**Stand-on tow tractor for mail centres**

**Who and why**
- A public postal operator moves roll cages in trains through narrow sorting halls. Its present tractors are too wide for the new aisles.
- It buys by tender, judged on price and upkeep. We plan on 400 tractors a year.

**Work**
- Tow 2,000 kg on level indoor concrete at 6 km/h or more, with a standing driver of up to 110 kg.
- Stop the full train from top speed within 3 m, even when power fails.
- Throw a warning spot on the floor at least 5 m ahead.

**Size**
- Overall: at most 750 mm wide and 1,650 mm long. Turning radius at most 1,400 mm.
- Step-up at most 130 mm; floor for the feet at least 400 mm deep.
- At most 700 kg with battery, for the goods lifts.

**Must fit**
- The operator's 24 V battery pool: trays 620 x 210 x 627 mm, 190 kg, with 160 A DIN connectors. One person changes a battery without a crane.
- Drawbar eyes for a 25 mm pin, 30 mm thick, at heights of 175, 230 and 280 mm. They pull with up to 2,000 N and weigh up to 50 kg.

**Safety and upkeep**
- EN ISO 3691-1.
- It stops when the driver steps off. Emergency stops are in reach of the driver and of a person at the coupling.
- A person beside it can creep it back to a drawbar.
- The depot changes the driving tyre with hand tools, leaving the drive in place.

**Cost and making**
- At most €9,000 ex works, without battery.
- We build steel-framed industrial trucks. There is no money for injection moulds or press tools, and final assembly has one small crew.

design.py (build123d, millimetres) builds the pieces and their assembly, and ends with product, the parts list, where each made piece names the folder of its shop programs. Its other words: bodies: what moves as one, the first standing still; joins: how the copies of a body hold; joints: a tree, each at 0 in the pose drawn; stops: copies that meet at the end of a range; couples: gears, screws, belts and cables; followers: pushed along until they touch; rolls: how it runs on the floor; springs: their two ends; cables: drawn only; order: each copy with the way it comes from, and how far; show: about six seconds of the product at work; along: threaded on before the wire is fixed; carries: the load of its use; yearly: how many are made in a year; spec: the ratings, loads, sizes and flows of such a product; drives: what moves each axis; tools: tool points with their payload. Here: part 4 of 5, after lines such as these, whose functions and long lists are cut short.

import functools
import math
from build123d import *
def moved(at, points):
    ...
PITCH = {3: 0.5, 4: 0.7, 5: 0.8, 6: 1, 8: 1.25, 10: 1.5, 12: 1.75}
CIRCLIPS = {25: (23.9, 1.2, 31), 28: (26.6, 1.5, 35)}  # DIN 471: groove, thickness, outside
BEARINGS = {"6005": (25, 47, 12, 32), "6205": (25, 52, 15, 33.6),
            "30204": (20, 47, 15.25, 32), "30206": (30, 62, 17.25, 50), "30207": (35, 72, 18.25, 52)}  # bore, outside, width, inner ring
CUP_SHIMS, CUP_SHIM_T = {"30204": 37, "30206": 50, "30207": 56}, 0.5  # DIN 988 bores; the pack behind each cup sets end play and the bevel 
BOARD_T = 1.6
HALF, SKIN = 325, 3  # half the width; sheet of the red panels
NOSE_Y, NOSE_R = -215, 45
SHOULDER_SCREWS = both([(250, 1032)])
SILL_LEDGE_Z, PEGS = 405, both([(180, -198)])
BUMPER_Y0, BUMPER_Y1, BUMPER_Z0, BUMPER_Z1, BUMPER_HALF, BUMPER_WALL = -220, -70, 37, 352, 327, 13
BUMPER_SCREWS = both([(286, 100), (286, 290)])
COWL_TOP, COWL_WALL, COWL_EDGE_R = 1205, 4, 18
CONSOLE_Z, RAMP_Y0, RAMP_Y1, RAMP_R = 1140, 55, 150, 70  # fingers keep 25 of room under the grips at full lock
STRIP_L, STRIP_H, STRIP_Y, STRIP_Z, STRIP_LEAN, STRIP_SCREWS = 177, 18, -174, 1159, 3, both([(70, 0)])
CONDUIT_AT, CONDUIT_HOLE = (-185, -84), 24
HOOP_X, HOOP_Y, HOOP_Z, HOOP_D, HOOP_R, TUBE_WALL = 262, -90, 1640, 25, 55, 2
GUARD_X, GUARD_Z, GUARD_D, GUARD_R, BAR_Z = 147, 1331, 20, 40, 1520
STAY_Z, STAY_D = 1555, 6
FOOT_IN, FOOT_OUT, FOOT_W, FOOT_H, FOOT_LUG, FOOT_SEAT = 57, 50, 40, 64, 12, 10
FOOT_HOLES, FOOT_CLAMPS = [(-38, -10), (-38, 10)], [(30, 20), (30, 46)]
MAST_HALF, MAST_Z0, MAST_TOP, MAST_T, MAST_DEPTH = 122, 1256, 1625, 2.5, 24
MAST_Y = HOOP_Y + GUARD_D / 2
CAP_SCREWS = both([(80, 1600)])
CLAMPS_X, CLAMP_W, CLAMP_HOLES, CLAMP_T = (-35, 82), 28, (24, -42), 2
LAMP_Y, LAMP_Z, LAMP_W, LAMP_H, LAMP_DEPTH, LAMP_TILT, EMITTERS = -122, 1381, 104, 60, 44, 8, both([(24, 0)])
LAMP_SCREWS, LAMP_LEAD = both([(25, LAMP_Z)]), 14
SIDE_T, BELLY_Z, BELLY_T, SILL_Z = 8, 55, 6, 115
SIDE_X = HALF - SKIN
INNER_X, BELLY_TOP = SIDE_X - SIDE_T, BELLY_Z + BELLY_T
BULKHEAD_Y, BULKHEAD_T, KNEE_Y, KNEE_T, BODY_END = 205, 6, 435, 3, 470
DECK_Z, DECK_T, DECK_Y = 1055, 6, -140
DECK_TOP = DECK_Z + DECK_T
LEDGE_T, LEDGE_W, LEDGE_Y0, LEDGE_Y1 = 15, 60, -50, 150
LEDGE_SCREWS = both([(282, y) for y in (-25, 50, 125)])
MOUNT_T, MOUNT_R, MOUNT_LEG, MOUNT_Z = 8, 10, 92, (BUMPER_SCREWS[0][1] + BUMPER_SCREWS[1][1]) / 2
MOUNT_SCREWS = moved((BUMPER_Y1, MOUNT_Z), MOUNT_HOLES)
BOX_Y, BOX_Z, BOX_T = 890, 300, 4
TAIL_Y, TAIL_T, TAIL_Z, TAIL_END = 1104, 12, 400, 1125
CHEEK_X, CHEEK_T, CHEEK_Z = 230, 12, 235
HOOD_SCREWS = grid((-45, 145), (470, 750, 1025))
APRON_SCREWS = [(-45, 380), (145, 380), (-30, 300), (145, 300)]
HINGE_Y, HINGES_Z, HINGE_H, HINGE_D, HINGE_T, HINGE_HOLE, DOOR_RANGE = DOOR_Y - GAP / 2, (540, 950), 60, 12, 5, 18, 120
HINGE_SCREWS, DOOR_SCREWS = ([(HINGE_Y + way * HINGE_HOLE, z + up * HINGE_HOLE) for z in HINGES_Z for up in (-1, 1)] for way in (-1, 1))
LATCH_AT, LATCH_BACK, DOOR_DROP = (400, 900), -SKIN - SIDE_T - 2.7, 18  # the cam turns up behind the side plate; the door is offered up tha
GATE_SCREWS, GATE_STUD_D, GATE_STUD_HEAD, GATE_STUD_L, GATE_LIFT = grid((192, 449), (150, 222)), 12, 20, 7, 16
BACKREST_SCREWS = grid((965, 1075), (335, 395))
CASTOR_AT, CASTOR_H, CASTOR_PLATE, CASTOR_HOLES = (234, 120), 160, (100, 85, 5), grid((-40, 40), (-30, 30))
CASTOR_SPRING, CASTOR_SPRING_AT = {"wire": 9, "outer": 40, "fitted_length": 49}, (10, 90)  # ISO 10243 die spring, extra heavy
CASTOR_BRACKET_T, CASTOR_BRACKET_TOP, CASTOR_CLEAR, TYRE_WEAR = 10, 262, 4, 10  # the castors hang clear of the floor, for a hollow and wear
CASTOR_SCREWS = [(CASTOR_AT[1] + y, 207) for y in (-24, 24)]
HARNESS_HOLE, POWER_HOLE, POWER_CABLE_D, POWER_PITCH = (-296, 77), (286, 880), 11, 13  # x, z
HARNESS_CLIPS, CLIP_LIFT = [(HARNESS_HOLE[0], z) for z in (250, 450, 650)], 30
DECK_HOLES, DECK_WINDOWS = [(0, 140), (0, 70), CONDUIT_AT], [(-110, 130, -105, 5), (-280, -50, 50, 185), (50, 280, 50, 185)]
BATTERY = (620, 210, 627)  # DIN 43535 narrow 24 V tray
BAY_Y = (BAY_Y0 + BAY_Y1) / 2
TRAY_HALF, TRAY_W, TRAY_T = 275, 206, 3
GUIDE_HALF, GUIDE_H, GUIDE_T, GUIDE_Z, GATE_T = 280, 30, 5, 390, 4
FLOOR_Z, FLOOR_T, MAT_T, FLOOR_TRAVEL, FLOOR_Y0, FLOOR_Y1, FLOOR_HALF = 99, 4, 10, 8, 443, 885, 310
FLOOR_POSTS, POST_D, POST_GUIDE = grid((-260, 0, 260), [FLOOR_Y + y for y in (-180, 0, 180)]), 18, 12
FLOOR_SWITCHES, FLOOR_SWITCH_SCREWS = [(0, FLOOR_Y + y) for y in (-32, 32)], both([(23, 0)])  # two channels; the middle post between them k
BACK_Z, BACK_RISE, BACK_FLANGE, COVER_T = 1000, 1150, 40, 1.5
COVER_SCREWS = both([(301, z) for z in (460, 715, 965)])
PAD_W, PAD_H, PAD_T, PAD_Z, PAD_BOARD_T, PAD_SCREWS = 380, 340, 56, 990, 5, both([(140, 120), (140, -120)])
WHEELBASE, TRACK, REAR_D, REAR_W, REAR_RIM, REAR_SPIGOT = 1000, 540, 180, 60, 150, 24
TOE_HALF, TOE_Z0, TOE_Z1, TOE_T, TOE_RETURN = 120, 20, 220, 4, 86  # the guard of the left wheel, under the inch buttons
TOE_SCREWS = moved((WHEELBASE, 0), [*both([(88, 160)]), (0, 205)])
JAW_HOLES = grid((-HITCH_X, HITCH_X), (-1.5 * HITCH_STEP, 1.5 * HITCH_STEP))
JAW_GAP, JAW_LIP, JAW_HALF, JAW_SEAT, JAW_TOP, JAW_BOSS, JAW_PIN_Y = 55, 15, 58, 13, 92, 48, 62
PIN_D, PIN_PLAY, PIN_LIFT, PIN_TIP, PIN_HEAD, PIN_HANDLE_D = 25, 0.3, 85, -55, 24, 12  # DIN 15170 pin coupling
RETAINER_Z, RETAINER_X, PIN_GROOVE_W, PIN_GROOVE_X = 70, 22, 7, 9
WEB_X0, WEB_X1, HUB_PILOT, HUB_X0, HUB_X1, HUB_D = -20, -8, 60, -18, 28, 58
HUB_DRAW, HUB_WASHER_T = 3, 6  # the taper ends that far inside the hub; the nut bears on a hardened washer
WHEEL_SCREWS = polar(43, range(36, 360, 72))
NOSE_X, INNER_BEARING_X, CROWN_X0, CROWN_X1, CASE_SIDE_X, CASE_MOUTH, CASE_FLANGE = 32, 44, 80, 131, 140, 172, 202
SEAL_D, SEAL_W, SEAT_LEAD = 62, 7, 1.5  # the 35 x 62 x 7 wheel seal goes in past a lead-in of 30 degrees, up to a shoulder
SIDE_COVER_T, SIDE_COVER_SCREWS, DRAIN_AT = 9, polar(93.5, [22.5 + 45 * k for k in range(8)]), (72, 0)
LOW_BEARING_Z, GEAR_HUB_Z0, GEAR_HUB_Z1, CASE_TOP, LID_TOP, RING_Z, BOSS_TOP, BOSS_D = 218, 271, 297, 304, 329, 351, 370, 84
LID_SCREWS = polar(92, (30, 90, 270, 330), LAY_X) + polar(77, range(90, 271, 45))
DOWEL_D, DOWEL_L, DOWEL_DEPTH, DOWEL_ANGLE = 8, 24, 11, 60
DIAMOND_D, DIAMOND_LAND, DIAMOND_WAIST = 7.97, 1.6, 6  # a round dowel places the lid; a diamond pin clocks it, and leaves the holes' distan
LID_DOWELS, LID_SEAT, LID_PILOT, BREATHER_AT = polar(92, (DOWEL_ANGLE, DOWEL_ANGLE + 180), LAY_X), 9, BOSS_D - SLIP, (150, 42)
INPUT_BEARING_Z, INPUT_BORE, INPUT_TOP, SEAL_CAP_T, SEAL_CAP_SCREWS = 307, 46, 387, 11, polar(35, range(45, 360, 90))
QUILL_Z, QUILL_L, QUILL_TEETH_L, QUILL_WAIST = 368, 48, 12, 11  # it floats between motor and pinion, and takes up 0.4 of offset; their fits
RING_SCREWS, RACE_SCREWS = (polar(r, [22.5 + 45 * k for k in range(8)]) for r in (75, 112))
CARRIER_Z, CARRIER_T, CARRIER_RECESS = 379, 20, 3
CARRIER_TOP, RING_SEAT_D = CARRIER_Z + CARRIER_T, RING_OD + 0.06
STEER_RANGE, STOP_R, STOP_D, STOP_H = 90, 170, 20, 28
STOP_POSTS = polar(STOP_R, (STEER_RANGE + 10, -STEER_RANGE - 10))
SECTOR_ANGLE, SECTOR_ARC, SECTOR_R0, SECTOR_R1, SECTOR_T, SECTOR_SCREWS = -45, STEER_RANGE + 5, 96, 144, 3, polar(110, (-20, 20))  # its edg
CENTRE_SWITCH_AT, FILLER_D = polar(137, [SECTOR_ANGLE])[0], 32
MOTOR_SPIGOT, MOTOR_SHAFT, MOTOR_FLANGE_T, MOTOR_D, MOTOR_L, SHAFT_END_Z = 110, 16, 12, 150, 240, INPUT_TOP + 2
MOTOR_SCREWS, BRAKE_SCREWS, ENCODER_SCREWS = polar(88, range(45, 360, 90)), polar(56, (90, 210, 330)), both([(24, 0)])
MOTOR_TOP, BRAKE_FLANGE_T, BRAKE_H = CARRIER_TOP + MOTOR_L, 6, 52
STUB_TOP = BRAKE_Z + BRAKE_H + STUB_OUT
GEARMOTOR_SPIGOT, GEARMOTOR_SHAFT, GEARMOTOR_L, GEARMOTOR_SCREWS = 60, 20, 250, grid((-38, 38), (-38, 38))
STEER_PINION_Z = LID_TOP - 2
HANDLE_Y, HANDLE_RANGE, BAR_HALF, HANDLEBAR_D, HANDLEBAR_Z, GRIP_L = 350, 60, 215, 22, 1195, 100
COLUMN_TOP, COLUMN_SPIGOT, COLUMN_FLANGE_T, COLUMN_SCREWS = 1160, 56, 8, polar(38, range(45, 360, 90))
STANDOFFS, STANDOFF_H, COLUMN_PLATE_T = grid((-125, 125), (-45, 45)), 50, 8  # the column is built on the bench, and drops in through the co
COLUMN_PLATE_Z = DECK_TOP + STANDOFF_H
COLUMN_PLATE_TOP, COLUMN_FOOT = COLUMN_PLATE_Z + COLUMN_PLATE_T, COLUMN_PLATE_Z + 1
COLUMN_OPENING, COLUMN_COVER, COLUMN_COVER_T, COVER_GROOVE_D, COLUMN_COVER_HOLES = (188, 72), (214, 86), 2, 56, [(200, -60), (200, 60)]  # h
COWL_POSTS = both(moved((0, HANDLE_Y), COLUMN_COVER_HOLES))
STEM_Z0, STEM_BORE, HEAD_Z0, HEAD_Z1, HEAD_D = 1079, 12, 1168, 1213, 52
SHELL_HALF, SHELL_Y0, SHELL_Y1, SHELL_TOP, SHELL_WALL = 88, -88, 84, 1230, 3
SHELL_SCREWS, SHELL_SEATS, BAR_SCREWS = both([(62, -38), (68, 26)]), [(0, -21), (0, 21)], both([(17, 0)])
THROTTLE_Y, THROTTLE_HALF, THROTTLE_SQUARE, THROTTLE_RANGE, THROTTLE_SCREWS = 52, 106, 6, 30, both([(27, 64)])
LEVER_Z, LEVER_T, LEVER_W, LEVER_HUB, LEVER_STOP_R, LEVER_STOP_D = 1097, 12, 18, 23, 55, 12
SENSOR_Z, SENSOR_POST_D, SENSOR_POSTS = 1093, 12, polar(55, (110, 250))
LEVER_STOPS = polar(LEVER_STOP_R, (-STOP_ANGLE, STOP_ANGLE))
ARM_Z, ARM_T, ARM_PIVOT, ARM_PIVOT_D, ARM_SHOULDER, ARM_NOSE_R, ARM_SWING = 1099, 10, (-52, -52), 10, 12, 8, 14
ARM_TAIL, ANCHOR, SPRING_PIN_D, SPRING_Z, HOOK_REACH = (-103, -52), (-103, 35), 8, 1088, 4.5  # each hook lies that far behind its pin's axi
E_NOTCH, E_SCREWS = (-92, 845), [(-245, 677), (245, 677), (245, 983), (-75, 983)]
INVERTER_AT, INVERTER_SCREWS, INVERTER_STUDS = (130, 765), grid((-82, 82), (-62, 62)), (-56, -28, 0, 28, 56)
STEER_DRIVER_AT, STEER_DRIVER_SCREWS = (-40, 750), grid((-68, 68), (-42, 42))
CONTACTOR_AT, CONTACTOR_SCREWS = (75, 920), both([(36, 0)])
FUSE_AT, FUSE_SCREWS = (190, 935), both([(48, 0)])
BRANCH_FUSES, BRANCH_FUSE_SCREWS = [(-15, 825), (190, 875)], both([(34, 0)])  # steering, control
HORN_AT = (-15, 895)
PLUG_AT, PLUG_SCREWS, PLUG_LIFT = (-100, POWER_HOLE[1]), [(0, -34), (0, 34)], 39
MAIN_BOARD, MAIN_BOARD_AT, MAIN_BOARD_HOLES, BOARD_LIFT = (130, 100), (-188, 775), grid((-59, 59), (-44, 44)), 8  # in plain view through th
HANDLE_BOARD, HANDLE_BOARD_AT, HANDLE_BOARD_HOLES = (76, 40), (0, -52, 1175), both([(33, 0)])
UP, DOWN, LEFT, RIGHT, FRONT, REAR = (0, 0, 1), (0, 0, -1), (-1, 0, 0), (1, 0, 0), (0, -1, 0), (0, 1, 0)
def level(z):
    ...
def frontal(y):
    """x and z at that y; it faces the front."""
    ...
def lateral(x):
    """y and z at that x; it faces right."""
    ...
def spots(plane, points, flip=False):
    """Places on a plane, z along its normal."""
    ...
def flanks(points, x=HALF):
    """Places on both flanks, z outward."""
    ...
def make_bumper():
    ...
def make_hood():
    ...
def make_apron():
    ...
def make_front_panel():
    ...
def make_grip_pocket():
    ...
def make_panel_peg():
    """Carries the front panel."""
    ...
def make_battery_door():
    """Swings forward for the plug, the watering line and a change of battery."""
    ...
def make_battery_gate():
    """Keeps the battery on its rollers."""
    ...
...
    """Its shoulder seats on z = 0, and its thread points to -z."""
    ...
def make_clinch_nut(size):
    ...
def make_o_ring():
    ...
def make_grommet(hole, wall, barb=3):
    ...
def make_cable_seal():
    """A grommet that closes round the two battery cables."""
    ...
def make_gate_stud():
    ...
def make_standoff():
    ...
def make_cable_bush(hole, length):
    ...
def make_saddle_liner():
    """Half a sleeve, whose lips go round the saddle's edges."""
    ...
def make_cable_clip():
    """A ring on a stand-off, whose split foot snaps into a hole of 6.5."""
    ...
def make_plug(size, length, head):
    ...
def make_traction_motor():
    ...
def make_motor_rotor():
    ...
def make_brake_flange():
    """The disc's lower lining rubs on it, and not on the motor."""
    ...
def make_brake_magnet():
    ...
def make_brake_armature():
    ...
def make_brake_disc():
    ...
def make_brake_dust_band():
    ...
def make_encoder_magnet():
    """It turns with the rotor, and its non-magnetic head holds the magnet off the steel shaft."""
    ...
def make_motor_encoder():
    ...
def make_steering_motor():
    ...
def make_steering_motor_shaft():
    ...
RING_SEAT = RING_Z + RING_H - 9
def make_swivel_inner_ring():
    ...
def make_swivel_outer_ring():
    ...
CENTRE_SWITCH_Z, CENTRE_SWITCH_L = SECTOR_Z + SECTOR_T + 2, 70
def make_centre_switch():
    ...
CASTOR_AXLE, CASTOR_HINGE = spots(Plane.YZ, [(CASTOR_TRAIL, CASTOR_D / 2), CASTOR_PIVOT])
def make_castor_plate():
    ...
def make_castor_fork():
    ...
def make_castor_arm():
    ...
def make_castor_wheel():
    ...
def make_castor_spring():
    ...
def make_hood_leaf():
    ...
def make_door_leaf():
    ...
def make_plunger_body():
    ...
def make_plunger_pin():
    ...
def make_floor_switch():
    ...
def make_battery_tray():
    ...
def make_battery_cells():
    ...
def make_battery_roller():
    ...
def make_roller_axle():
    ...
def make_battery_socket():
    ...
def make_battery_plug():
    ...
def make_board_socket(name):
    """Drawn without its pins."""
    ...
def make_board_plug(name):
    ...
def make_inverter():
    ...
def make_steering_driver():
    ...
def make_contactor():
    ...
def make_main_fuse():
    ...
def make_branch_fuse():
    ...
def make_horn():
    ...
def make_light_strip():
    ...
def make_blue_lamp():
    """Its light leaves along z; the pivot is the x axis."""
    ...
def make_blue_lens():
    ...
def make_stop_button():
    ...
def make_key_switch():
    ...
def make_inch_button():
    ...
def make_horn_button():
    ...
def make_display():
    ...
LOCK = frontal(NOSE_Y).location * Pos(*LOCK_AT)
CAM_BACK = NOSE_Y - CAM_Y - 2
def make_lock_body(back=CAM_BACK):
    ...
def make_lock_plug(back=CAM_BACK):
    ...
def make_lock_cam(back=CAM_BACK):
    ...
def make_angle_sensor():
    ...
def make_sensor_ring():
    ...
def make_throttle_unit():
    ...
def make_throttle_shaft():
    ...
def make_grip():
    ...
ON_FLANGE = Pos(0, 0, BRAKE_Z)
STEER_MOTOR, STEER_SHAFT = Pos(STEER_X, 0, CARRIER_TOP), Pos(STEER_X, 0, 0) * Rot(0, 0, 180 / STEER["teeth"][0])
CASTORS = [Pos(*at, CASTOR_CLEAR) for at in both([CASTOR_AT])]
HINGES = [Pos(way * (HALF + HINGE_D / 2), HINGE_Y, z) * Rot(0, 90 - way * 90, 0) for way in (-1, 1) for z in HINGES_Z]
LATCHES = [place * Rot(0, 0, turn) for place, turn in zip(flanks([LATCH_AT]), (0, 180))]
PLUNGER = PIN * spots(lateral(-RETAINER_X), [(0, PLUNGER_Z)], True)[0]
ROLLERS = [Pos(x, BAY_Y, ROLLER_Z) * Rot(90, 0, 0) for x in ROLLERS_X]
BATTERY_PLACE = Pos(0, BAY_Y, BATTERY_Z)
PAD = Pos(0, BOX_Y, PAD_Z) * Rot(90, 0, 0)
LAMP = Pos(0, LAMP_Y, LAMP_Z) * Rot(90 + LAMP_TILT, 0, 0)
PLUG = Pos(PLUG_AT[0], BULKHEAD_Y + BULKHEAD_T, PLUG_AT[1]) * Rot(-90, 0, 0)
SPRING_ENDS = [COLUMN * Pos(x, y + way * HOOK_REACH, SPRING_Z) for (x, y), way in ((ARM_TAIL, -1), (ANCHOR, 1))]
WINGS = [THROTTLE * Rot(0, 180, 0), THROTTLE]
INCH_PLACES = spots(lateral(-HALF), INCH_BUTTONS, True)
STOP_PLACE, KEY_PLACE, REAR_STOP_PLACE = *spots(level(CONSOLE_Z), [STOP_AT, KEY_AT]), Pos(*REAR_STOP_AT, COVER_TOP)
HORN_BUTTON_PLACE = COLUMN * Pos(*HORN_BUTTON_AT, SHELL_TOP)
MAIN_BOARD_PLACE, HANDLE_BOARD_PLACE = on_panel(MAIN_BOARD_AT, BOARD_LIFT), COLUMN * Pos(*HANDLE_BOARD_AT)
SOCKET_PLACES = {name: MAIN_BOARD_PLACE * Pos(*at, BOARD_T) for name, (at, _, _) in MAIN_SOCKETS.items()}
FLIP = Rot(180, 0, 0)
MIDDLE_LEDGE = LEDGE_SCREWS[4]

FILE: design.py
def on(place, points, z=0, flip=False):
    return [place * spot for spot in spots(level(z), points, flip)]


def behind(places, depth):
    """The same places on the far side of a wall."""
    return [place * Pos(0, 0, -depth) * FLIP for place in places]


CAP, BUTTON, GRUB, TAPPING = "ISO4762", "ISO7380", "ISO4026", "TAPPING"
# Steel screws are of class 8.8 or better. All but those of the covers and the tapping screws go in with medium threadlocker, which isn't drawn
SCREWS = {  # standard, size, length, places
    "Hood screw": (BUTTON, 6, 10, flanks(HOOD_SCREWS)),
    "Apron screw": (BUTTON, 6, 10, flanks(APRON_SCREWS)),
    "Hinge screw": (BUTTON, 6, 16, flanks(HINGE_SCREWS, HALF + HINGE_T)),
    "Door screw": (BUTTON, 6, 12, flanks(DOOR_SCREWS, HALF + HINGE_T)),
    "Gate screw": (BUTTON, 8, 16, flanks(GATE_SCREWS, SIDE_X + GATE_STUD_L)),
    "Shoulder screw": (BUTTON, 6, 12, spots(frontal(NOSE_Y - 2), SHOULDER_SCREWS)),
    "Cam screw": (BUTTON, 4, 8, behind([LOCK], -CAM_BACK) + behind(LATCHES, -LATCH_BACK)),
    "Bumper screw": (CAP, 12, 30, spots(frontal(BUMPER_Y1 + MOUNT_T), BUMPER_SCREWS, True)),
    "Mount screw": (BUTTON, 10, 16, flanks(MOUNT_SCREWS, SIDE_X)),
    "Cowl screw": (CAP, 6, 90, spots(level(CONSOLE_Z + COLUMN_COVER_T), COWL_POSTS)),
    "Strip screw": (BUTTON, 4, 10, behind(on(STRIP_PLACE, STRIP_SCREWS), COWL_WALL)),
    "Foot screw": (CAP, 8, 25, spots(level(COWL_TOP + FOOT_LUG), FOOT_SCREWS)),
    "Foot clamp screw": (CAP, 6, 35, [foot * spot for foot in FOOT_PLACES for spot in spots(frontal(-FOOT_W / 2), FOOT_CLAMPS)]),
    "Saddle screw": (BUTTON, 5, 8, spots(frontal(MAST_Y - CLAMP_T), CLAMP_SCREWS)),
    "Bracket screw": (BUTTON, 5, 8, spots(frontal(MAST_Y - SKIN), LAMP_SCREWS)),
    "Cap screw": (BUTTON, 5, 8, spots(frontal(MAST_Y), CAP_SCREWS)),
    "Lamp pivot screw": (CAP, 6, 10, flanks([(LAMP_Y, LAMP_Z)], LAMP_W / 2 + SKIN)),
    "Castor bracket screw": (BUTTON, 10, 20, flanks(moved((0, CASTOR_CLEAR), CASTOR_SCREWS), SIDE_X)),
    "Castor screw": (CAP, 8, 16, [place for castor in CASTORS for place in on(castor, CASTOR_HOLES, CASTOR_H - CASTOR_PLATE[2], True)]),
    "Floor screw": (BUTTON, 6, 50, spots(level(FLOOR_Z + FLOOR_T + 1.6), FLOOR_POSTS)),
    "Floor switch screw": (CAP, 5, 10, [place for at in FLOOR_SWITCHES for place in on(Pos(*at), FLOOR_SWITCH_SCREWS, BELLY_TOP + 4)]),
    "Backrest screw": (BUTTON, 8, 12, flanks(BACKREST_SCREWS)),
    "Pad screw": (BUTTON, 5, 8, behind(on(PAD, PAD_SCREWS), SKIN)),
    "Cover screw": (BUTTON, 6, 10, spots(frontal(COVER_Y + COVER_T), COVER_SCREWS, True)),
    "Axle screw": (CAP, 10, 20, [axle * Pos(0, 0, AXLE_END + 2.5) for axle in REAR_AXLES]),
    "Guard screw": (BUTTON, 6, 12, spots(lateral(-SIDE_X - TOE_T), TOE_SCREWS, True)),
    "Hitch screw": (CAP, 12, 25, [HITCH * spot for spot in spots(frontal(JAW_SEAT), JAW_HOLES, True)]),
    "Retainer screw": (CAP, 6, 12, [PIN * spot for spot in spots(lateral(RETAINER_X), [(0, RETAINER_Z)])]),
    "Pin set screw": (GRUB, 6, 8, [PIN * Pos(0, 0, PIN_HANDLE_Z + PIN_HANDLE_D / 2 + 8)]),
    "Ledge screw": (CAP, 12, 30, spots(level(CARRIER_TOP + LEDGE_T), LEDGE_SCREWS)),
    "Side cover screw": (CAP, 6, 20, on(AXLE, SIDE_COVER_SCREWS, CASE_SIDE_X + SIDE_COVER_T)),
    "Wheel screw": (CAP, 10, 25, on(AXLE, WHEEL_SCREWS, WEB_X0, True)),
    "Lid screw": (CAP, 8, 30, spots(level(LID_TOP - LID_SEAT), LID_SCREWS)),
    "Seal cap screw": (CAP, 5, 20, spots(level(BOSS_TOP + SEAL_CAP_T), SEAL_CAP_SCREWS)),
    "Steering cam screw": (BUTTON, 5, 35, spots(level(SECTOR_Z + SECTOR_T), SECTOR_SCREWS)),
    "Ring screw": (CAP, 8, 50, spots(level(RING_SEAT), RING_SCREWS)),
    "Race screw": (CAP, 8, 30, spots(level(CARRIER_TOP), RACE_SCREWS)),
    "Lug screw": (CAP, 8, 40, [Pos(STOP_R, 0, LID_TOP + STOP_H)]),
    "Stop screw": (CAP, 8, 40, spots(level(CARRIER_Z - STOP_H), STOP_POSTS, True)),
    "Motor screw": (CAP, 8, 25, spots(level(CARRIER_TOP + MOTOR_FLANGE_T), MOTOR_SCREWS)),
    "Brake screw": (CAP, 6, 70, on(ON_FLANGE, BRAKE_SCREWS, BRAKE_H)),
    "Encoder screw": (CAP, 4, 10, on(ON_FLANGE, ENCODER_SCREWS, BRAKE_H + 3)),
    "Gearmotor screw": (CAP, 8, 25, on(STEER_MOTOR, GEARMOTOR_SCREWS, MOTOR_FLANGE_T)),
    "Pinion screw": (CAP, 6, 12, on(STEER_SHAFT, [(0, 0)], STEER_PINION_Z - 3, True)),
    "Column screw": (CAP, 6, 16, on(COLUMN, COLUMN_SCREWS, COLUMN_PLATE_TOP + COLUMN_FLANGE_T)),
    "Column plate screw": (CAP, 8, 20, on(COLUMN, STANDOFFS, COLUMN_PLATE_TOP)),
    "Sensor screw": (CAP, 5, 30, on(COLUMN, SENSOR_POSTS, SENSOR_Z - 6, True)),
    "Lever set screw": (GRUB, 6, 10, [COLUMN * spot for spot in spots(frontal(STEM_FLAT[0] + 10), [(0, LEVER_Z + LEVER_T / 2)], True)]),
    "Bar set screw": (GRUB, 6, 6, on(COLUMN, BAR_SCREWS, HANDLEBAR_Z + HANDLEBAR_D / 2 + 6)),
    "Stem screw": (BUTTON, 4, 10, on(COLUMN, SHELL_SEATS, HEAD_Z0 - SHELL_WALL, True)),
    "Shell screw": (TAPPING, 3.5, 16, on(COLUMN, SHELL_SCREWS, SHELL_SCREW_Z, True)),
    "Handle board screw": (TAPPING, 2.9, 9.5, on(HANDLE_BOARD_PLACE, HANDLE_BOARD_HOLES, BOARD_T)),
    "Throttle screw": (TAPPING, 2.9, 9.5, on(COLUMN, THROTTLE_SCREWS, THROTTLE_SEAT + 3)),
    "Wing screw": (CAP, 3, 8, [wing * Pos(0, 0, WING_Z1) for wing in WINGS]),
    "Electrical panel screw": (CAP, 6, 16, on(on_panel((0, 0)), E_SCREWS)),
    "Inverter screw": (CAP, 6, 12, on(on_panel(INVERTER_AT), INVERTER_SCREWS, 6)),
    "Unit screw": (CAP, 5, 10, on(on_panel(STEER_DRIVER_AT), STEER_DRIVER_SCREWS, 4) + on(on_panel(CONTACTOR_AT), CONTACTOR_SCREWS, 3) + on(on_panel(FUSE_AT), FUSE_SCREWS, 4)),
    "Fuse screw": (CAP, 5, 10, [place for at in BRANCH_FUSES for place in on(on_panel(at), BRANCH_FUSE_SCREWS, 4)]),
    "Horn screw": (CAP, 6, 10, [on_panel(HORN_AT, 3)]),
    "Board screw": (CAP, 3, 16, on(MAIN_BOARD_PLACE, MAIN_BOARD_HOLES, BOARD_T)),
    "Socket screw": (CAP, 5, 10, on(PLUG, PLUG_SCREWS, 5)),
}


def thread(size, pitch, start, end, male=False):
    return {"male": male, "d": size, "pitch": pitch, "from": list(start), "to": list(end)}


def tapped_at(size, points, z0, z1):
    return [thread(size, PITCH[size], (*p, z0), (*p, z1)) for p in points]


def axial(size, pitch, z0, z1, male=False):
    return {"threads": [thread(size, pitch, (0, 0, z0), (0, 0, z1), male)]}


def cup_shim(name, place):
    bore, outside = CUP_SHIMS[name], BEARINGS[name][1]
    return f"DIN 988 shim ring {bore} x {outside} x {CUP_SHIM_T}", (make_ring, bore + 0.2, outside - 0.2, CUP_SHIM_T), [place], {"finish": "steel"}


STEEL, RUBBER, NYLON = {"finish": "zinc steel"}, {"material": "rubber NBR", "finish": "black rubber"}, {"material": "PA6", "finish": "black plastic"}
CLIP = {"material": "spring steel", "finish": "blackened steel", "flexible": True}
LOCK_NUT = "thin nylon-insert lock nut M20 x 1.5"
SMALL_PARTS = {  # what is bought, how it is drawn, places, and what else is known of it
    "Shoulder washer": ("fender washer 6.4 x 30 x 2", (make_ring, 6.4, 30, 2), spots(frontal(NOSE_Y), SHOULDER_SCREWS), STEEL),
    "Foot spacer": ("steel spacer 8.4 x 15 x 4", (make_ring, 8.4, 15, COWL_WALL), spots(level(COWL_TOP - COWL_WALL), FOOT_SCREWS), STEEL),
    "Floor washer": ("ISO 7093 wide washer 6.4 x 18 x 1.6", (make_ring, 6.4, 18, 1.6), spots(level(FLOOR_Z + FLOOR_T), FLOOR_POSTS), STEEL),
    "Axle end washer": ("ISO 7093 wide washer 10.5 x 30 x 2.5", (make_ring, 10.5, 30, 2.5), [axle * Pos(0, 0, AXLE_END) for axle in REAR_AXLES], STEEL),
    "Pinion washer": ("shaft end washer 6.6 x 28 x 3", (make_ring, 6.6, 28, 3), [STEER_SHAFT * Pos(0, 0, STEER_PINION_Z - 3)], STEEL),
    "Axle washer": ("ISO7089 M20", (make_ring, 21, 37, 3), behind(REAR_AXLES, CHEEK_T - CHEEK_FACE), {}),
    "Axle nut": (LOCK_NUT, (make_nut, 20, 30, 10, 3), behind(REAR_AXLES, CHEEK_T - CHEEK_FACE + 3), {**STEEL, **axial(20, 1.5, 0, 13)}),
    "Hub washer": ("DIN 6340 hardened washer 21 x 50 x 6", (make_ring, 21, 50, HUB_WASHER_T), behind([AXLE], -HUB_X0), {"finish": "blackened steel"}),
    "Hub nut": (LOCK_NUT, (make_nut, 20, 30, 10, 3), behind([AXLE], HUB_WASHER_T - HUB_X0), {**STEEL, **axial(20, 1.5, 0, 13)}),
    "Gate stud": ("flanged steel spacer 8.4 x 12 x 4.5, flange 20 x 2.5", (make_gate_stud,), flanks(GATE_SCREWS, SIDE_X), STEEL),
    "Standoff": ("steel hexagon standoff M8 x 50, male and female", (make_standoff,), on(COLUMN, STANDOFFS, DECK_TOP),
                 {**STEEL, "threads": [thread(8, 1.25, (0, 0, 0), (0, 0, -12), True), *tapped_at(8, [(0, 0)], STANDOFF_H, STANDOFF_H - 16)]}),
    "Peg nut": ("ISO4032 M5", (make_nut, 5, 8, 4.7), spots(level(SILL_LEDGE_Z - SKIN), PEGS, True), {}),
    "Panel clinch nut": ("CLINCH M5", (make_clinch_nut, 5), spots(frontal(MAST_Y + MAST_T), CLAMP_SCREWS + LAMP_SCREWS, True), {}),
    "Cap clinch nut": ("CLINCH M5", (make_clinch_nut, 5), spots(frontal(MAST_Y + 2 * MAST_T), CAP_SCREWS, True), {}),
    "Cover clinch nut": ("CLINCH M6", (make_clinch_nut, 6), spots(frontal(COVER_Y - SKIN), COVER_SCREWS), {}),
    "Door clinch nut": ("CLINCH M6", (make_clinch_nut, 6), behind(flanks(DOOR_SCREWS), SKIN), {}),
    "Lock nut": ("panel nut M16 x 1", (make_nut, 16, 19, 4), behind([LOCK, *LATCHES], SKIN), {**STEEL, **axial(16, 1, 0, 4)}),
    "Horn button nut": ("panel nut M16 x 1", (make_nut, 16, 19, 4), behind([HORN_BUTTON_PLACE], SHELL_WALL), {**STEEL, **axial(16, 1, 0, 4)}),
    "Control nut": ("panel nut M22 x 1.5", (make_nut, 22, 27, 6), behind([STOP_PLACE, KEY_PLACE], COWL_WALL) + behind([REAR_STOP_PLACE], COVER_T), {**NYLON, **axial(22, 1.5, 0, 6)}),
    "Inch button nut": ("panel nut M22 x 1.5", (make_nut, 22, 27, 6), behind(INCH_PLACES, SKIN), {**NYLON, **axial(22, 1.5, 0, 6)}),

    "Display nut": ("gauge ring nut M52 x 1.5", (make_ring, 52, 62, 8), behind([DISPLAY_PLACE], COWL_WALL), {**NYLON, **axial(52, 1.5, 0, 8)}),
    "Switch nut": ("ISO4035 M12x1", (make_nut, 12, 18, 6), [Pos(*CENTRE_SWITCH_AT, CARRIER_TOP), Pos(*CENTRE_SWITCH_AT, CARRIER_Z) * FLIP], {}),
    "Board spacer": ("spacer 3.2 x 6 x 8", (make_ring, 3.2, 6, BOARD_LIFT), on(on_panel(MAIN_BOARD_AT), MAIN_BOARD_HOLES), {"material": "brass C360", "finish": "brass"}),
    "Lid dowel": (f"ISO2338 {DOWEL_D}x{DOWEL_L}", (make_pin, DOWEL_D, DOWEL_L), [Pos(*LID_DOWELS[0], CASE_TOP - DOWEL_DEPTH)], {}),
    "Lid diamond pin": (f"hardened and ground diamond dowel pin {DOWEL_D} x {DOWEL_L}, shank p6, head {DIAMOND_D}", (make_diamond_pin,),
                        [Pos(*LID_DOWELS[1], CASE_TOP - DOWEL_DEPTH) * Rot(0, 0, DOWEL_ANGLE)], {"finish": "steel"}),  # its lands lie across the line to the dowel
    "Lever pin": ("DIN 1469 grooved pin with neck 8 x 26", (make_pin, SPRING_PIN_D, 26, 5), on(COLUMN, [ARM_TAIL], SPRING_Z - 5), STEEL),
    "Anchor pin": ("DIN 1469 grooved pin with neck 8 x 36", (make_pin, SPRING_PIN_D, 36, 5), on(COLUMN, [ANCHOR], SPRING_Z - 5), STEEL),
    "Pivot screw": ("ISO 7379 shoulder screw 10 x 12, M8", (make_shoulder_screw,), on(COLUMN, [ARM_PIVOT], COLUMN_PLATE_Z, True), {"finish": "blackened steel", **axial(8, 1.25, 0, -13, True)}),
    "Pivot washer": ("ISO 7092 small washer 10.5 x 18 x 1.6", (make_ring, 10.5, 18, 1.6), on(COLUMN, [ARM_PIVOT], ARM_Z + ARM_T), STEEL),
    "Lever stop": ("ISO2338 12x24", (make_pin, LEVER_STOP_D, 24), on(COLUMN, LEVER_STOPS, COLUMN_PLATE_TOP - 24), {}),
    "Hub key": ("DIN 6885 parallel key 10 x 8 x 36", (make_key, 35, *HUB_KEY), [AXLE], {"finish": "steel"}),
    "Crown key": ("DIN 6885 parallel key 10 x 8 x 45", (make_key, 35, *CROWN_KEY), [AXLE], {"finish": "steel"}),
    "Gear key": ("DIN 6885 parallel key 8 x 7 x 22", (make_key, 28, *GEAR_KEY), [LAY], {"finish": "steel"}),
    "Gear circlip": ("DIN 471 circlip 28 x 1.5", (make_circlip, 28), [LAY * Pos(0, 0, GEAR_HUB_Z1)], CLIP),
    "Input circlip": ("DIN 471 circlip 25 x 1.2", (make_circlip, 25), [Pos(0, 0, INPUT_BEARING_TOP)], CLIP),
    "Stem circlip": ("DIN 471 circlip 25 x 1.2", (make_circlip, 25), [COLUMN * Pos(0, 0, COLUMN_FOOT - CIRCLIPS[25][1])], CLIP),
    "Wheel shim": cup_shim("30207", AXLE * Pos(0, 0, INNER_BEARING_X - CUP_SHIM_T)),
    "Crown shim": cup_shim("30206", AXLE * Pos(0, 0, OUTER_SEAT_X)),
    "Pinion shim": cup_shim("30206", LAY * Pos(0, 0, LOW_BEARING_Z - CUP_SHIM_T)),
    "Top shim": cup_shim("30204", LAY * Pos(0, 0, CASE_TOP + BEARINGS["30204"][2])),
    "Wheel seal": ("radial shaft lip seal 35 x 62 x 7", (make_ring, 35, SEAL_D, SEAL_W, 0.5), [AXLE * Pos(0, 0, NOSE_X + SEAT_LEAD)], RUBBER),
    "Input seal": ("double-lip radial shaft seal 25 x 47 x 7, grease-packed", (make_ring, 25, 47, 7, 0.5), [Pos(0, 0, BOSS_TOP + SEAL_CAP_T - 7)], RUBBER),
    "Quill sleeve": ("NBR sleeve 24.5 x 29 x 10", (make_ring, 24.5, 29, 10), [Pos(0, 0, INPUT_TOP - 4)], RUBBER),  # keeps the grease in
    "Cover O-ring": ("ORING 167x3", (make_o_ring,), [AXLE * Pos(0, 0, O_RING_X)], {}),
    "Oil plug": ("magnetic oil plug M12 with sealing ring", (make_plug, 12, 12, 6), [AXLE * Pos(*DRAIN_AT, CASE_SIDE_X + SIDE_COVER_T), LEVEL_PLUG], {**STEEL, **axial(12, 1.75, 0, -12, True)}),
    "Breather": ("gearbox breather plug M10", (make_plug, 10, 10, 11), [Pos(*BREATHER_AT, LID_TOP)], {"material": "brass C360", "finish": "brass", **axial(10, 1.5, 0, -10, True)}),
    "Bulkhead grommet": ("sealing grommet 36 x 6 for two cables of 11", (make_cable_seal,), spots(frontal(BULKHEAD_Y), [POWER_HOLE]), RUBBER),
    "Harness grommet": ("grommet 20 x 6", (make_grommet, 20, BULKHEAD_T, 0.8), spots(frontal(BULKHEAD_Y), [HARNESS_HOLE]), RUBBER),
    "Knee wall grommet": ("grommet 20 x 3", (make_grommet, 20, KNEE_T, 0.8), spots(frontal(KNEE_Y), [HARNESS_HOLE]), RUBBER),
    "Wheel box grommet": ("grommet 20 x 4", (make_grommet, 20, BOX_T, 0.8), BOX_HOLES, RUBBER),
    "Stem bush": ("flanged nylon cable bush 12 x 10 x 32", (make_cable_bush, STEM_BORE, 32), [COLUMN * Pos(0, 0, HEAD_Z1)], NYLON),
    "Harness clip": ("push-mount stand-off cable clip 16", (make_cable_clip,), spots(frontal(BULKHEAD_Y), HARNESS_CLIPS), NYLON),
    "Saddle liner": ("EPDM clamp liner 20 x 28 x 2.5", (make_saddle_liner,), [Pos(x, HOOP_Y, BAR_Z) * Rot(0, 90, 0) for x in CLAMPS_X], {**RUBBER, "material": "rubber EPDM"}),
    "Deck grommet": ("grommet 36 x 6", (make_grommet, 36, DECK_T), spots(level(DECK_TOP), DECK_HOLES), RUBBER),
    "Conduit grommet": ("grommet 24 x 4", (make_grommet, CONDUIT_HOLE, COWL_WALL, 1), [Pos(*CONDUIT_AT, COWL_TOP)], RUBBER),
}
BEARING_PLACES = {  # each is drawn as two plain rings, without balls, rollers, cage or seals
    "Wheel bearing": ("30207", [AXLE * Pos(0, 0, INNER_BEARING_X)]),
    "Crown bearing": ("30206", [AXLE * Pos(0, 0, OUTER_SEAT_X) * FLIP]),
    "Pinion bearing": ("30206", [LAY * Pos(0, 0, LOW_BEARING_Z)]),
    "Top bearing": ("30204", [LAY * Pos(0, 0, CASE_TOP + BEARINGS["30204"][2]) * FLIP]),
    "Input bearing": ("6205", [Pos(0, 0, z) for z in (INPUT_BEARING_Z, INPUT_BEARING_TOP - BEARINGS["6205"][2])]),
    "Rear bearing": ("6205", [axle * Pos(0, 0, z) for axle in REAR_AXLES for z in (-REAR_W / 2, REAR_SEAT)]),
    "Column bearing": ("6005", [COLUMN * Pos(0, 0, z) for z in (COLUMN_FOOT, COLUMN_TOP - BEARINGS["6005"][2])]),
}


def placed(piece, places):
    return [place * piece for place in places]


def screws(name):
    return placed(make_screw(*SCREWS[name][:3]), SCREWS[name][3])


def small(name):
    _, (make, *sizes), places, _ = SMALL_PARTS[name]
    return placed(make(*sizes), places)


def rings(name, make):
    return placed(make(BEARING_PLACES[name][0]), BEARING_PLACES[name][1])


if __name__ == "__main__":
    assembly = Compound(children=[
        *placed(make_side_plate(), [Pos(-SIDE_X, 0, 0), Pos(INNER_X, 0, 0)]),  # Side plate
        Pos(0, 0, BELLY_Z) * make_belly_plate(),  # Belly plate-1
        Pos(0, BULKHEAD_Y, 0) * make_bulkhead(),  # Bulkhead-1
        Pos(0, KNEE_Y, 0) * make_knee_wall(),  # Knee wall-1
        *placed(make_battery_guide(), [Pos(0, y, GUIDE_Z) for y in (BULKHEAD_Y + BULKHEAD_T, KNEE_Y - GUIDE_T)]),  # Battery guide
        Pos() * make_deck(),  # Deck-1
        Pos() * make_cowl_bridge(),  # Cowl bridge-1
        *placed(make_drive_ledge(), [Pos(way * MIDDLE_LEDGE[0], MIDDLE_LEDGE[1], CARRIER_TOP) * Rot(0, 0, 90 - way * 90) for way in (-1, 1)]),  # Drive ledge
        *placed(make_bumper_mount(), [Pos(way * BUMPER_SCREWS[2][0], BUMPER_Y1, MOUNT_Z) * Rot(0, 90 - way * 90, 0) for way in (-1, 1)]),  # Bumper mount
        Pos() * make_wheel_box(),  # Wheel box-1
        *placed(make_axle_cheek(), [Pos(-CHEEK_X, 0, 0), Pos(CHEEK_X - CHEEK_T, 0, 0)]),  # Axle cheek
        Pos(0, TAIL_Y, 0) * make_tail_plate(),  # Tail plate-1
        Pos(0, BAY_Y, 0) * make_roller_tray(),  # Roller tray-1
        *placed(make_castor_bracket(), [CASTORS[0] * Rot(0, 0, 180), CASTORS[1]]),  # Castor bracket
        *placed(make_castor_plate(), CASTORS),  # Castor plate
        *placed(make_castor_fork(), CASTORS),  # Castor fork
        *placed(make_castor_arm(), CASTORS),  # Castor arm
        *placed(make_castor_spring(), [castor * Pos(0, *CASTOR_SPRING_AT) for castor in CASTORS]),  # Castor spring
        *placed(make_castor_wheel(), [castor * CASTOR_AXLE for castor in CASTORS]),  # Castor wheel
        Pos() * make_bumper(),  # Bumper-1
        Pos() * make_apron(),  # Apron-1
        Pos() * make_hood(),  # Hood-1
        Pos() * make_front_panel(),  # Front panel-1
        Pos() * make_grip_pocket(),  # Grip pocket-1
        *placed(make_panel_peg(), spots(level(SILL_LEDGE_Z), PEGS)),  # Panel peg
        LOCK * make_lock_body(),  # Lock body-1
        LOCK * make_lock_plug(),  # Lock plug-1
        LOCK * make_lock_cam(),  # Lock cam-1
        *placed(make_battery_door(), [Pos(-HALF, 0, 0), Pos(SIDE_X, 0, 0)]),  # Battery door
        *placed(make_hood_leaf(), HINGES),  # Hood leaf
        *placed(make_door_leaf(), HINGES),  # Door leaf
        *placed(make_lock_body(LATCH_BACK), LATCHES),  # Latch body
        *placed(make_lock_plug(LATCH_BACK), LATCHES),  # Latch plug
        *placed(make_lock_cam(LATCH_BACK), LATCHES),  # Latch cam
        *placed(make_battery_gate(), [Pos(-SIDE_X - GATE_T, 0, 0), Pos(SIDE_X, 0, 0)]),  # Battery gate
        *placed(make_battery_buffer(), [Pos(x, BAY_Y, GATE_SCREWS[0][1] + 36) for x in (-SIDE_X, BATTERY[0] / 2)]),  # Battery buffer
        Pos() * make_cowl(),  # Cowl-1
        Pos() * make_cowl_tongue(),  # Cowl tongue-1
        *placed(make_cowl_post(), spots(level(DECK_TOP), COWL_POSTS)),  # Cowl post
        *placed(make_column_cover(), [COLUMN * Pos(0, 0, CONSOLE_Z) * Rot(0, 0, turn) for turn in (180, 0)]),  # Column cover
        BADGE_PLACE * make_badge(),  # Badge-1
        STRIP_PLACE * make_light_strip(),  # Light strip-1
        *placed(make_stop_button(), [STOP_PLACE, REAR_STOP_PLACE]),  # Stop button
        KEY_PLACE * make_key_switch(),  # Key switch-1
        DISPLAY_PLACE * make_display(),  # Display-1
        *placed(make_hoop_foot(), FOOT_PLACES),  # Hoop foot
        Pos(0, HOOP_Y, 0) * make_hoop(),  # Hoop-1
        Pos(0, HOOP_Y, 0) * make_lamp_guard(),  # Lamp guard-1
        Pos(0, HOOP_Y, BAR_Z) * make_cross_bar(),  # Cross bar-1
        *placed(make_hoop_stay(), flanks([(HOOP_Y, STAY_Z)], GUARD_X + GUARD_D / 2)),  # Hoop stay
        Pos() * make_lamp_panel(),  # Lamp panel-1
        Pos() * make_panel_cap(),  # Panel cap-1
        *placed(make_panel_saddle(), [Pos(x, HOOP_Y, BAR_Z) for x in CLAMPS_X]),  # Panel saddle
        Pos() * make_lamp_bracket(),  # Lamp bracket-1
        LAMP * make_blue_lamp(),  # Blue lamp-1
        *placed(make_blue_lens(), on(LAMP, EMITTERS, LAMP_DEPTH / 2)),  # Blue lens
        *placed(make_roller_axle(), ROLLERS),  # Roller axle
        *placed(make_battery_roller(), [place * Pos(0, 0, TRAY_T + 3 - TRAY_W / 2) for place in ROLLERS]),  # Battery roller
        BATTERY_PLACE * make_battery_tray(),  # Battery tray-1
        BATTERY_PLACE * make_battery_cells(),  # Battery cells-1
        PLUG * make_battery_socket(),  # Battery socket-1
        PLUG * make_battery_plug(),  # Battery plug-1
        Pos(0, 0, FLOOR_Z) * make_floor_plate(),  # Floor plate-1
        Pos(0, 0, FLOOR_Z + FLOOR_T) * make_floor_mat(),  # Floor mat-1
        *placed(make_floor_post(), spots(level(BELLY_TOP), FLOOR_POSTS)),  # Floor post
        *placed(make_floor_spring(), spots(level(BELLY_TOP), FLOOR_POSTS)),  # Floor spring
        *placed(make_floor_switch(), spots(level(BELLY_TOP), FLOOR_SWITCHES)),  # Floor switch
        Pos(0, KNEE_Y + KNEE_T, 0) * make_knee_pad(),  # Knee pad-1
        Pos() * make_backrest_wall(),  # Backrest wall-1
        Pos() * make_backrest_cover(),  # Backrest cover-1
        PAD * make_pad_board(),  # Pad board-1
        PAD * Pos(0, 0, PAD_BOARD_T) * make_back_pad(),  # Back pad-1
        *placed(make_inch_button(), INCH_PLACES),  # Inch button
        *placed(make_rear_axle(), REAR_AXLES),  # Rear axle
        *placed(make_rear_wheel(), REAR_AXLES),  # Rear wheel
        *placed(make_rear_tyre(), REAR_AXLES),  # Rear tyre
        Pos() * make_wheel_guard(),  # Wheel guard-1
        *placed(make_bearing_spacer(), [*REAR_AXLES, Pos(0, 0, INPUT_MIDDLE)]),  # Bearing spacer
        Pos(0, 0, INPUT_MIDDLE) * make_outer_spacer(),  # Outer spacer-1
        HITCH * make_hitch_jaw(),  # Hitch jaw-1
        PIN * make_hitch_pin(),  # Hitch pin-1
        PIN * Pos(0, 0, PIN_HANDLE_Z) * make_pin_handle(),  # Pin handle-1
        PLUNGER * make_plunger_body(),  # Plunger body-1
        PLUNGER * make_plunger_pin(),  # Plunger pin-1
        Pos() * make_gear_case(),  # Gear case-1
        Pos() * make_case_lid(),  # Case lid-1
        AXLE * make_side_cover(),  # Side cover-1
        Pos() * make_seal_cap(),  # Seal cap-1
        Pos() * make_input_pinion(),  # Input pinion-1
        Pos(0, 0, QUILL_Z) * make_quill(),  # Quill-1
        LAY * make_helical_wheel(),  # Helical wheel-1
        LAY * make_bevel_pinion(),  # Bevel pinion-1
        LAY * make_gear_spacer(),  # Gear spacer-1
        AXLE * make_crown_wheel(),  # Crown wheel-1
        AXLE * make_wheel_shaft(),  # Wheel shaft-1
        AXLE * make_wheel_hub(),  # Wheel hub-1
        AXLE * make_drive_wheel(),  # Drive wheel-1
        AXLE * make_drive_tyre(),  # Drive tyre-1
        Pos() * make_ring_gear(),  # Ring gear-1
        Pos(0, 0, SECTOR_Z) * make_steering_cam(),  # Steering cam-1
        Pos() * make_swivel_inner_ring(),  # Swivel inner ring-1
        Pos() * make_swivel_outer_ring(),  # Swivel outer ring-1
        Pos(0, 0, CARRIER_Z) * make_carrier_plate(),  # Carrier plate-1
        *placed(make_stop_post(), [Pos(STOP_R, 0, LID_TOP), *spots(level(CARRIER_Z - STOP_H), STOP_POSTS)]),  # Stop post
        Pos(*CENTRE_SWITCH_AT, CENTRE_SWITCH_Z) * make_centre_switch(),  # Centre switch-1
        Pos() * make_traction_motor(),  # Traction motor-1
        Pos() * make_motor_rotor(),  # Motor rotor-1
        Pos(0, 0, MOTOR_TOP) * make_brake_flange(),  # Brake flange-1
        ON_FLANGE * make_brake_magnet(),  # Brake magnet-1
        ON_FLANGE * make_brake_armature(),  # Brake armature-1
        ON_FLANGE * make_brake_disc(),  # Brake disc-1
        ON_FLANGE * make_brake_dust_band(),  # Brake dust band-1
        Pos(0, 0, STUB_TOP) * make_encoder_magnet(),  # Encoder magnet-1
        ON_FLANGE * Pos(0, 0, BRAKE_H) * make_motor_encoder(),  # Motor encoder-1
        STEER_MOTOR * make_steering_motor(),  # Steering motor-1
        STEER_SHAFT * make_steering_motor_shaft(),  # Steering motor shaft-1
        STEER_SHAFT * make_steering_pinion(),  # Steering pinion-1
        COLUMN * Pos(0, 0, COLUMN_PLATE_Z) * make_column_plate(),  # Column plate-1
        COLUMN * make_column_housing(),  # Column housing-1
        COLUMN * make_handle_stem(),  # Handle stem-1
        COLUMN * Pos(0, 0, HANDLEBAR_Z) * make_handlebar(),  # Handlebar-1
        *placed(make_grip(), flanks([(HANDLE_Y, HANDLEBAR_Z)], BAR_HALF)),  # Grip
        COLUMN * make_lower_shell(),  # Lower shell-1
        COLUMN * make_upper_shell(),  # Upper shell-1
        HANDLE_BOARD_PLACE * make_handle_board(),  # Handle board-1
        HORN_BUTTON_PLACE * make_horn_button(),  # Horn button-1
        COLUMN * make_throttle_unit(),  # Throttle unit-1
        THROTTLE * make_throttle_shaft(),  # Throttle shaft-1
        *placed(make_throttle_wing(), WINGS),  # Throttle wing
        COLUMN * Pos(0, 0, LEVER_Z) * make_centring_lever(),  # Centring lever-1
        COLUMN * Pos(0, 0, ARM_Z) * make_centring_arm(),  # Centring arm-1
        SPRING_ENDS[0] * Rot(-90, 0, 0) * make_centring_spring(),  # Centring spring-1
        *placed(make_sensor_post(), on(COLUMN, SENSOR_POSTS, SENSOR_Z)),  # Sensor post
        COLUMN * make_angle_sensor(),  # Angle sensor-1
        COLUMN * make_sensor_ring(),  # Sensor ring-1
        Pos(0, BULKHEAD_Y, 0) * make_electrical_panel(),  # Electrical panel-1
        on_panel(INVERTER_AT) * make_inverter(),  # Inverter-1
        on_panel(STEER_DRIVER_AT) * make_steering_driver(),  # Steering driver-1
        on_panel(CONTACTOR_AT) * make_contactor(),  # Contactor-1
        on_panel(FUSE_AT) * make_main_fuse(),  # Main fuse-1
        on_panel(BRANCH_FUSES[0]) * make_branch_fuse(),  # Steering fuse-1
        on_panel(BRANCH_FUSES[1]) * make_branch_fuse(),  # Control fuse-1
        on_panel(HORN_AT) * make_horn(),  # Horn-1
        MAIN_BOARD_PLACE * make_distribution_board(),  # Distribution board-1
        SOCKET_PLACES["Supply"] * make_board_socket("Supply"),  # Supply socket-1
        SOCKET_PLACES["Supply"] * make_board_plug("Supply"),  # Supply plug-1
        SOCKET_PLACES["Console"] * make_board_socket("Console"),  # Console socket-1
        SOCKET_PLACES["Console"] * make_board_plug("Console"),  # Console plug-1
        SOCKET_PLACES["Panel"] * make_board_socket("Panel"),  # Panel socket-1
        SOCKET_PLACES["Panel"] * make_board_plug("Panel"),  # Panel plug-1
        SOCKET_PLACES["Lights"] * make_board_socket("Lights"),  # Lights socket-1
        SOCKET_PLACES["Lights"] * make_board_plug("Lights"),  # Lights plug-1
        SOCKET_PLACES["Rear"] * make_board_socket("Rear"),  # Rear socket-1
        SOCKET_PLACES["Rear"] * make_board_plug("Rear"),  # Rear plug-1
        *rings("Wheel bearing", make_inner_ring),  # Wheel bearing inner
        *rings("Wheel bearing", make_outer_ring),  # Wheel bearing outer
        *rings("Crown bearing", make_inner_ring),  # Crown bearing inner
        *rings("Crown bearing", make_outer_ring),  # Crown bearing outer
        *rings("Pinion bearing", make_inner_ring),  # Pinion bearing inner
        *rings("Pinion bearing", make_outer_ring),  # Pinion bearing outer
        *rings("Top bearing", make_inner_ring),  # Top bearing inner
        *rings("Top bearing", make_outer_ring),  # Top bearing outer
        *rings("Input bearing", make_inner_ring),  # Input bearing inner
        *rings("Input bearing", make_outer_ring),  # Input bearing outer
        *rings("Rear bearing", make_inner_ring),  # Rear bearing inner
        *rings("Rear bearing", make_outer_ring),  # Rear bearing outer
        *rings("Column bearing", make_inner_ring),  # Column bearing inner

        *rings("Column bearing", make_outer_ring),  # Column bearing outer
        *small("Shoulder washer"),  # Shoulder washer
        *small("Foot spacer"),  # Foot spacer
        *small("Floor washer"),  # Floor washer
        *small("Axle end washer"),  # Axle end washer
        *small("Pinion washer"),  # Pinion washer
        *small("Axle washer"),  # Axle washer
        *small("Axle nut"),  # Axle nut
        *small("Hub washer"),  # Hub washer
        *small("Hub nut"),  # Hub nut
        *small("Gate stud"),  # Gate stud
        *small("Standoff"),  # Standoff
        *small("Peg nut"),  # Peg nut
        *small("Panel clinch nut"),  # Panel clinch nut
        *small("Cap clinch nut"),  # Cap clinch nut
        *small("Cover clinch nut"),  # Cover clinch nut
        *small("Door clinch nut"),  # Door clinch nut
        *small("Lock nut"),  # Lock nut
        *small("Horn button nut"),  # Horn button nut
        *small("Control nut"),  # Control nut
        *small("Inch button nut"),  # Inch button nut
        *small("Display nut"),  # Display nut
        *small("Switch nut"),  # Switch nut
        *small("Board spacer"),  # Board spacer
        *small("Lid dowel"),  # Lid dowel
        *small("Lid diamond pin"),  # Lid diamond pin
        *small("Lever pin"),  # Lever pin
        *small("Anchor pin"),  # Anchor pin
        *small("Pivot screw"),  # Pivot screw
        *small("Pivot washer"),  # Pivot washer
        *small("Lever stop"),  # Lever stop
        *small("Hub key"),  # Hub key
        *small("Crown key"),  # Crown key
        *small("Gear key"),  # Gear key
        *small("Gear circlip"),  # Gear circlip
        *small("Input circlip"),  # Input circlip
        *small("Stem circlip"),  # Stem circlip
        *small("Wheel shim"),  # Wheel shim
        *small("Crown shim"),  # Crown shim
        *small("Pinion shim"),  # Pinion shim
        *small("Top shim"),  # Top shim
        *small("Wheel seal"),  # Wheel seal
        *small("Input seal"),  # Input seal
        *small("Quill sleeve"),  # Quill sleeve
        *small("Cover O-ring"),  # Cover O-ring
        *small("Oil plug"),  # Oil plug
        *small("Breather"),  # Breather
        *small("Bulkhead grommet"),  # Bulkhead grommet
        *small("Harness grommet"),  # Harness grommet
        *small("Knee wall grommet"),  # Knee wall grommet
        *small("Wheel box grommet"),  # Wheel box grommet
        *small("Stem bush"),  # Stem bush
        *small("Harness clip"),  # Harness clip
        *small("Saddle liner"),  # Saddle liner
        *small("Deck grommet"),  # Deck grommet
        *small("Conduit grommet"),  # Conduit grommet
        *screws("Hood screw"),  # Hood screw
        *screws("Apron screw"),  # Apron screw
        *screws("Hinge screw"),  # Hinge screw
        *screws("Door screw"),  # Door screw
        *screws("Gate screw"),  # Gate screw
        *screws("Shoulder screw"),  # Shoulder screw
        *screws("Cam screw"),  # Cam screw
        *screws("Bumper screw"),  # Bumper screw
        *screws("Mount screw"),  # Mount screw
        *screws("Cowl screw"),  # Cowl screw
        *screws("Strip screw"),  # Strip screw
        *screws("Foot screw"),  # Foot screw
        *screws("Foot clamp screw"),  # Foot clamp screw
        *screws("Saddle screw"),  # Saddle screw
        *screws("Bracket screw"),  # Bracket screw
        *screws("Cap screw"),  # Cap screw
        *screws("Lamp pivot screw"),  # Lamp pivot screw
        *screws("Castor bracket screw"),  # Castor bracket screw
        *screws("Castor screw"),  # Castor screw
        *screws("Floor screw"),  # Floor screw
        *screws("Floor switch screw"),  # Floor switch screw
        *screws("Backrest screw"),  # Backrest screw
        *screws("Pad screw"),  # Pad screw
        *screws("Cover screw"),  # Cover screw
        *screws("Axle screw"),  # Axle screw
        *screws("Guard screw"),  # Guard screw
        *screws("Hitch screw"),  # Hitch screw
        *screws("Retainer screw"),  # Retainer screw
        *screws("Pin set screw"),  # Pin set screw
        *screws("Ledge screw"),  # Ledge screw
        *screws("Side cover screw"),  # Side cover screw
        *screws("Wheel screw"),  # Wheel screw
        *screws("Lid screw"),  # Lid screw
        *screws("Seal cap screw"),  # Seal cap screw
        *screws("Steering cam screw"),  # Steering cam screw
        *screws("Ring screw"),  # Ring screw
        *screws("Race screw"),  # Race screw
        *screws("Lug screw"),  # Lug screw
        *screws("Stop screw"),  # Stop screw
        *screws("Motor screw"),  # Motor screw
        *screws("Brake screw"),  # Brake screw
        *screws("Encoder screw"),  # Encoder screw
        *screws("Gearmotor screw"),  # Gearmotor screw
        *screws("Pinion screw"),  # Pinion screw
        *screws("Column screw"),  # Column screw
        *screws("Column plate screw"),  # Column plate screw
        *screws("Sensor screw"),  # Sensor screw
        *screws("Lever set screw"),  # Lever set screw
        *screws("Bar set screw"),  # Bar set screw
        *screws("Stem screw"),  # Stem screw
        *screws("Shell screw"),  # Shell screw
        *screws("Handle board screw"),  # Handle board screw
        *screws("Throttle screw"),  # Throttle screw
        *screws("Wing screw"),  # Wing screw
        *screws("Electrical panel screw"),  # Electrical panel screw
        *screws("Inverter screw"),  # Inverter screw
        *screws("Unit screw"),  # Unit screw
        *screws("Fuse screw"),  # Fuse screw
        *screws("Horn screw"),  # Horn screw
        *screws("Board screw"),  # Board screw
        *screws("Socket screw"),  # Socket screw
    ])


# ================================================================ the product
COUNTS = {**{name: len(row[3]) for name, row in SCREWS.items()}, **{name: len(row[2]) for name, row in SMALL_PARTS.items()},
          **{f"{name} {ring}": len(row[1]) for name, row in BEARING_PLACES.items() for ring in ("inner", "outer")},
          **dict.fromkeys(["Side plate", "Drive ledge", "Bumper mount", "Axle cheek", "Panel peg", "Column cover", "Hoop foot", "Hoop stay", "Panel saddle", "Blue lens", "Inch button",
                           "Grip", "Throttle wing", "Sensor post", "Castor bracket", "Battery guide"], 2),
          **dict.fromkeys(["Floor post", "Floor spring"], len(FLOOR_POSTS)), **dict.fromkeys(["Hood leaf", "Door leaf"], len(HINGES)), "Cowl post": len(COWL_POSTS), "Floor switch": len(FLOOR_SWITCHES)}


def every(*names):
    """All copies of these pieces; a name with a number stands for itself."""
    return [copy for name in names for copy in ([name] if name.rpartition("-")[2].isdigit() else [f"{name}-{k + 1}" for k in range(COUNTS.get(name, 1))])]


def half_of(name, side):
    """The copies on the left (0) or right (1)."""
    copies = every(name)
    return copies[side * len(copies) // 2:(side + 1) * len(copies) // 2]


def put(way, travel, *names, **more):
    return {"put": [copy for name in names for copy in ([name] if name[0] == "@" else every(name))], "from": list(way), "travel": travel, **more}


def along(path, *names):
    return {"put": put(UP, 0, *names)["put"], "path": path}


def first(*names):
    return {"put": every(*names)}


def group(name, *steps):
    return {"group": name, "steps": list(steps)}


def each_side(name, travel):
    return [put(way, travel, *half_of(name, side)) for side, way in enumerate((LEFT, RIGHT))]


def bearing(name, k=1):
    return f"{name} inner-{k}", f"{name} outer-{k}"


def joined(kind, one, *others):
    return [[every(one)[0], other, kind] for other in every(*others)]


def point(place, x=0, y=0, z=0):
    return tuple((place * Pos(x, y, z)).position)


def normal(place, way=1):
    return tuple(Axis.Z.located(place).direction * way)


def made(name, material, finish, **more):
    return {name: {"folder": name.lower().replace(" ", "_"), "material": material, "finish": finish, **more}}


def unit(name, bought, finish, grams, **more):
    return {name: {"bought": bought, "finish": finish, "grams": grams, **more}}


RED, CHASSIS, BLACK, IRON = "#cf3510 paint", "#24282b paint", "#15181b paint", "#4a5258 paint"
S235, S355, DC01, GEAR_STEEL, BAR_STEEL, ALUMINIUM = "mild steel S235", "structural steel S355", "steel DC01", "case-hardening steel 16MnCr5", "free-cutting steel 11SMnPb30", "aluminium 6061-T6"
MOTOR = "AC induction traction motor 24 V 1.5 kW 3000 rpm with a splined socket in its shaft, and a winding probe"
BRAKE = "spring-applied electromagnetic brake 24 V 30 W 20 Nm, with steel friction flange"
GEARMOTOR = "brushless steering servo motor 24 V 300 W, geared 40:1, with encoder and spring-applied holding brake 24 V 1.5 Nm"
SWIVEL = "sealed four-point ball slewing bearing 120 x 250 x 31"
TRACTION_BATTERY = "lead-acid traction battery 24 V 210 Ah, twelve cells in a steel tray, with single-point watering"
BLUE_SPOT = "twin LED blue spot lamp 24 V 6 W"
ROLLER = "steel conveyor roller 40 x 194 with ball bearings and 12 mm axle"
CAM_LOCK = "quarter-turn cam lock M16"
LATCH = "quarter-turn cam latch M16 with slotted insert, grip 11"
HINGE = "die-cast surface hinge 60 x 60 with a stop at 120 degrees"
CASTOR = "spring-loaded stabiliser swivel castor 80 x 40, polyurethane tread, 400 kg; 1,000 N preload on its own stop, 300 N/mm, travel 6"
INDEX_PLUNGER = "spring-loaded indexing plunger M12 with hardened pin 6, stroke 7"
SENSOR = "two-channel hollow-shaft Hall angle sensor 5 V"
THROTTLE_UNIT = "spring-centred rotary Hall throttle unit 5 V"
CONNECTOR = "DIN 43589 battery connector 160 A"
BEARING_NAMES = {"6005": "sealed ball bearing 6005-2RS, 25 x 47 x 12, greased for life", "6205": "sealed ball bearing 6205-2RS, 25 x 52 x 15, greased for life",
                 "30204": "taper roller bearing 30204, 20 x 47 x 15.25", "30206": "taper roller bearing 30206, 30 x 62 x 17.25", "30207": "taper roller bearing 30207, 35 x 72 x 18.25"}

PIECES = {}
for names, material, finish in [
    (["Side plate", "Bulkhead", "Knee wall", "Deck", "Cowl bridge", "Drive ledge", "Bumper mount", "Wheel box", "Axle cheek", "Tail plate", "Roller tray",
      "Battery guide", "Backrest wall", "Pad board"], S235, CHASSIS),
    (["Apron", "Hood", "Battery door"], S235, RED), (["Front panel"], DC01, RED), (["Backrest cover"], DC01, CHASSIS), (["Lamp panel", "Lamp bracket", "Column cover"], DC01, BLACK),
    (["Bumper"], "ductile iron", "#1b2022 paint"), (["Hitch jaw"], "ductile iron", BLACK), (["Belly plate", "Floor plate", "Castor bracket", "Battery gate"], S355, CHASSIS), (["Carrier plate"], S355, IRON),
    (["Gear case", "Case lid", "Side cover", "Drive wheel", "Rear wheel"], "cast iron", IRON),
    (["Input pinion", "Quill", "Helical wheel", "Bevel pinion", "Crown wheel", "Steering pinion"], GEAR_STEEL, "steel"), (["Ring gear"], "steel C45", "blackened steel"),
    (["Wheel shaft"], "alloy steel 42CrMo4", "steel"), (["Hitch pin", "Wheel hub"], "alloy steel 42CrMo4", "zinc steel"), (["Rear axle"], "steel C45", "zinc steel"),
    (["Panel peg", "Floor post", "Stop post", "Sensor post", "Handle stem"], BAR_STEEL, "zinc steel"), (["Gear spacer"], BAR_STEEL, "steel"), (["Bearing spacer", "Outer spacer"], BAR_STEEL, "blackened steel"),
    (["Hoop", "Lamp guard", "Cross bar", "Hoop stay", "Handlebar"], S235, "zinc steel"), (["Pin handle", "Centring lever", "Steering cam", "Column plate"], S355, "zinc steel"), (["Panel cap"], DC01, "#dfe3e6 paint"),
    (["Panel saddle"], DC01, "zinc steel"), (["Hoop foot", "Seal cap", "Column housing", "Cowl post", "Electrical panel"], ALUMINIUM, "aluminium"),
    (["Cowl", "Cowl tongue", "Grip pocket"], "ABS", "#161a21 plastic"), (["Badge"], "ABS", "#565e66 plastic"),
    (["Upper shell"], "PA12", "#868c91 plastic"), (["Lower shell", "Throttle wing"], "PA12", "#202326 plastic"),
    (["Drive tyre", "Rear tyre"], "rubber NR", "black rubber"), (["Floor mat", "Battery buffer"], "rubber NBR", "black rubber"), (["Back pad", "Knee pad"], "foam", "black rubber"),
    (["Floor spring", "Centring spring"], "spring steel", "zinc steel"), (["Distribution board", "Handle board"], "FR4", "green plastic"),
    (["Wheel guard"], S235, CHASSIS), (["Centring arm"], "phosphor bronze", "bronze"),
]:
    for name in names:
        PIECES |= made(name, material, finish)
PIECES["Wheel shaft"] |= axial(20, 1.5, *WHEEL_THREAD, True)
PIECES["Rear axle"] |= axial(20, 1.5, *AXLE_THREAD, True)
PIECES |= {name: {"bought": f"{standard} {'' if standard == TAPPING else 'M'}{size}x{length}"} for name, (standard, size, length, _) in SCREWS.items()}
PIECES |= {name: {"bought": bought, **more} for name, (bought, _, _, more) in SMALL_PARTS.items()}
PIECES |= {f"{name} {ring}": {"bought": BEARING_NAMES[kind], "finish": "steel"} for name, (kind, _) in BEARING_PLACES.items() for ring in ("inner", "outer")}
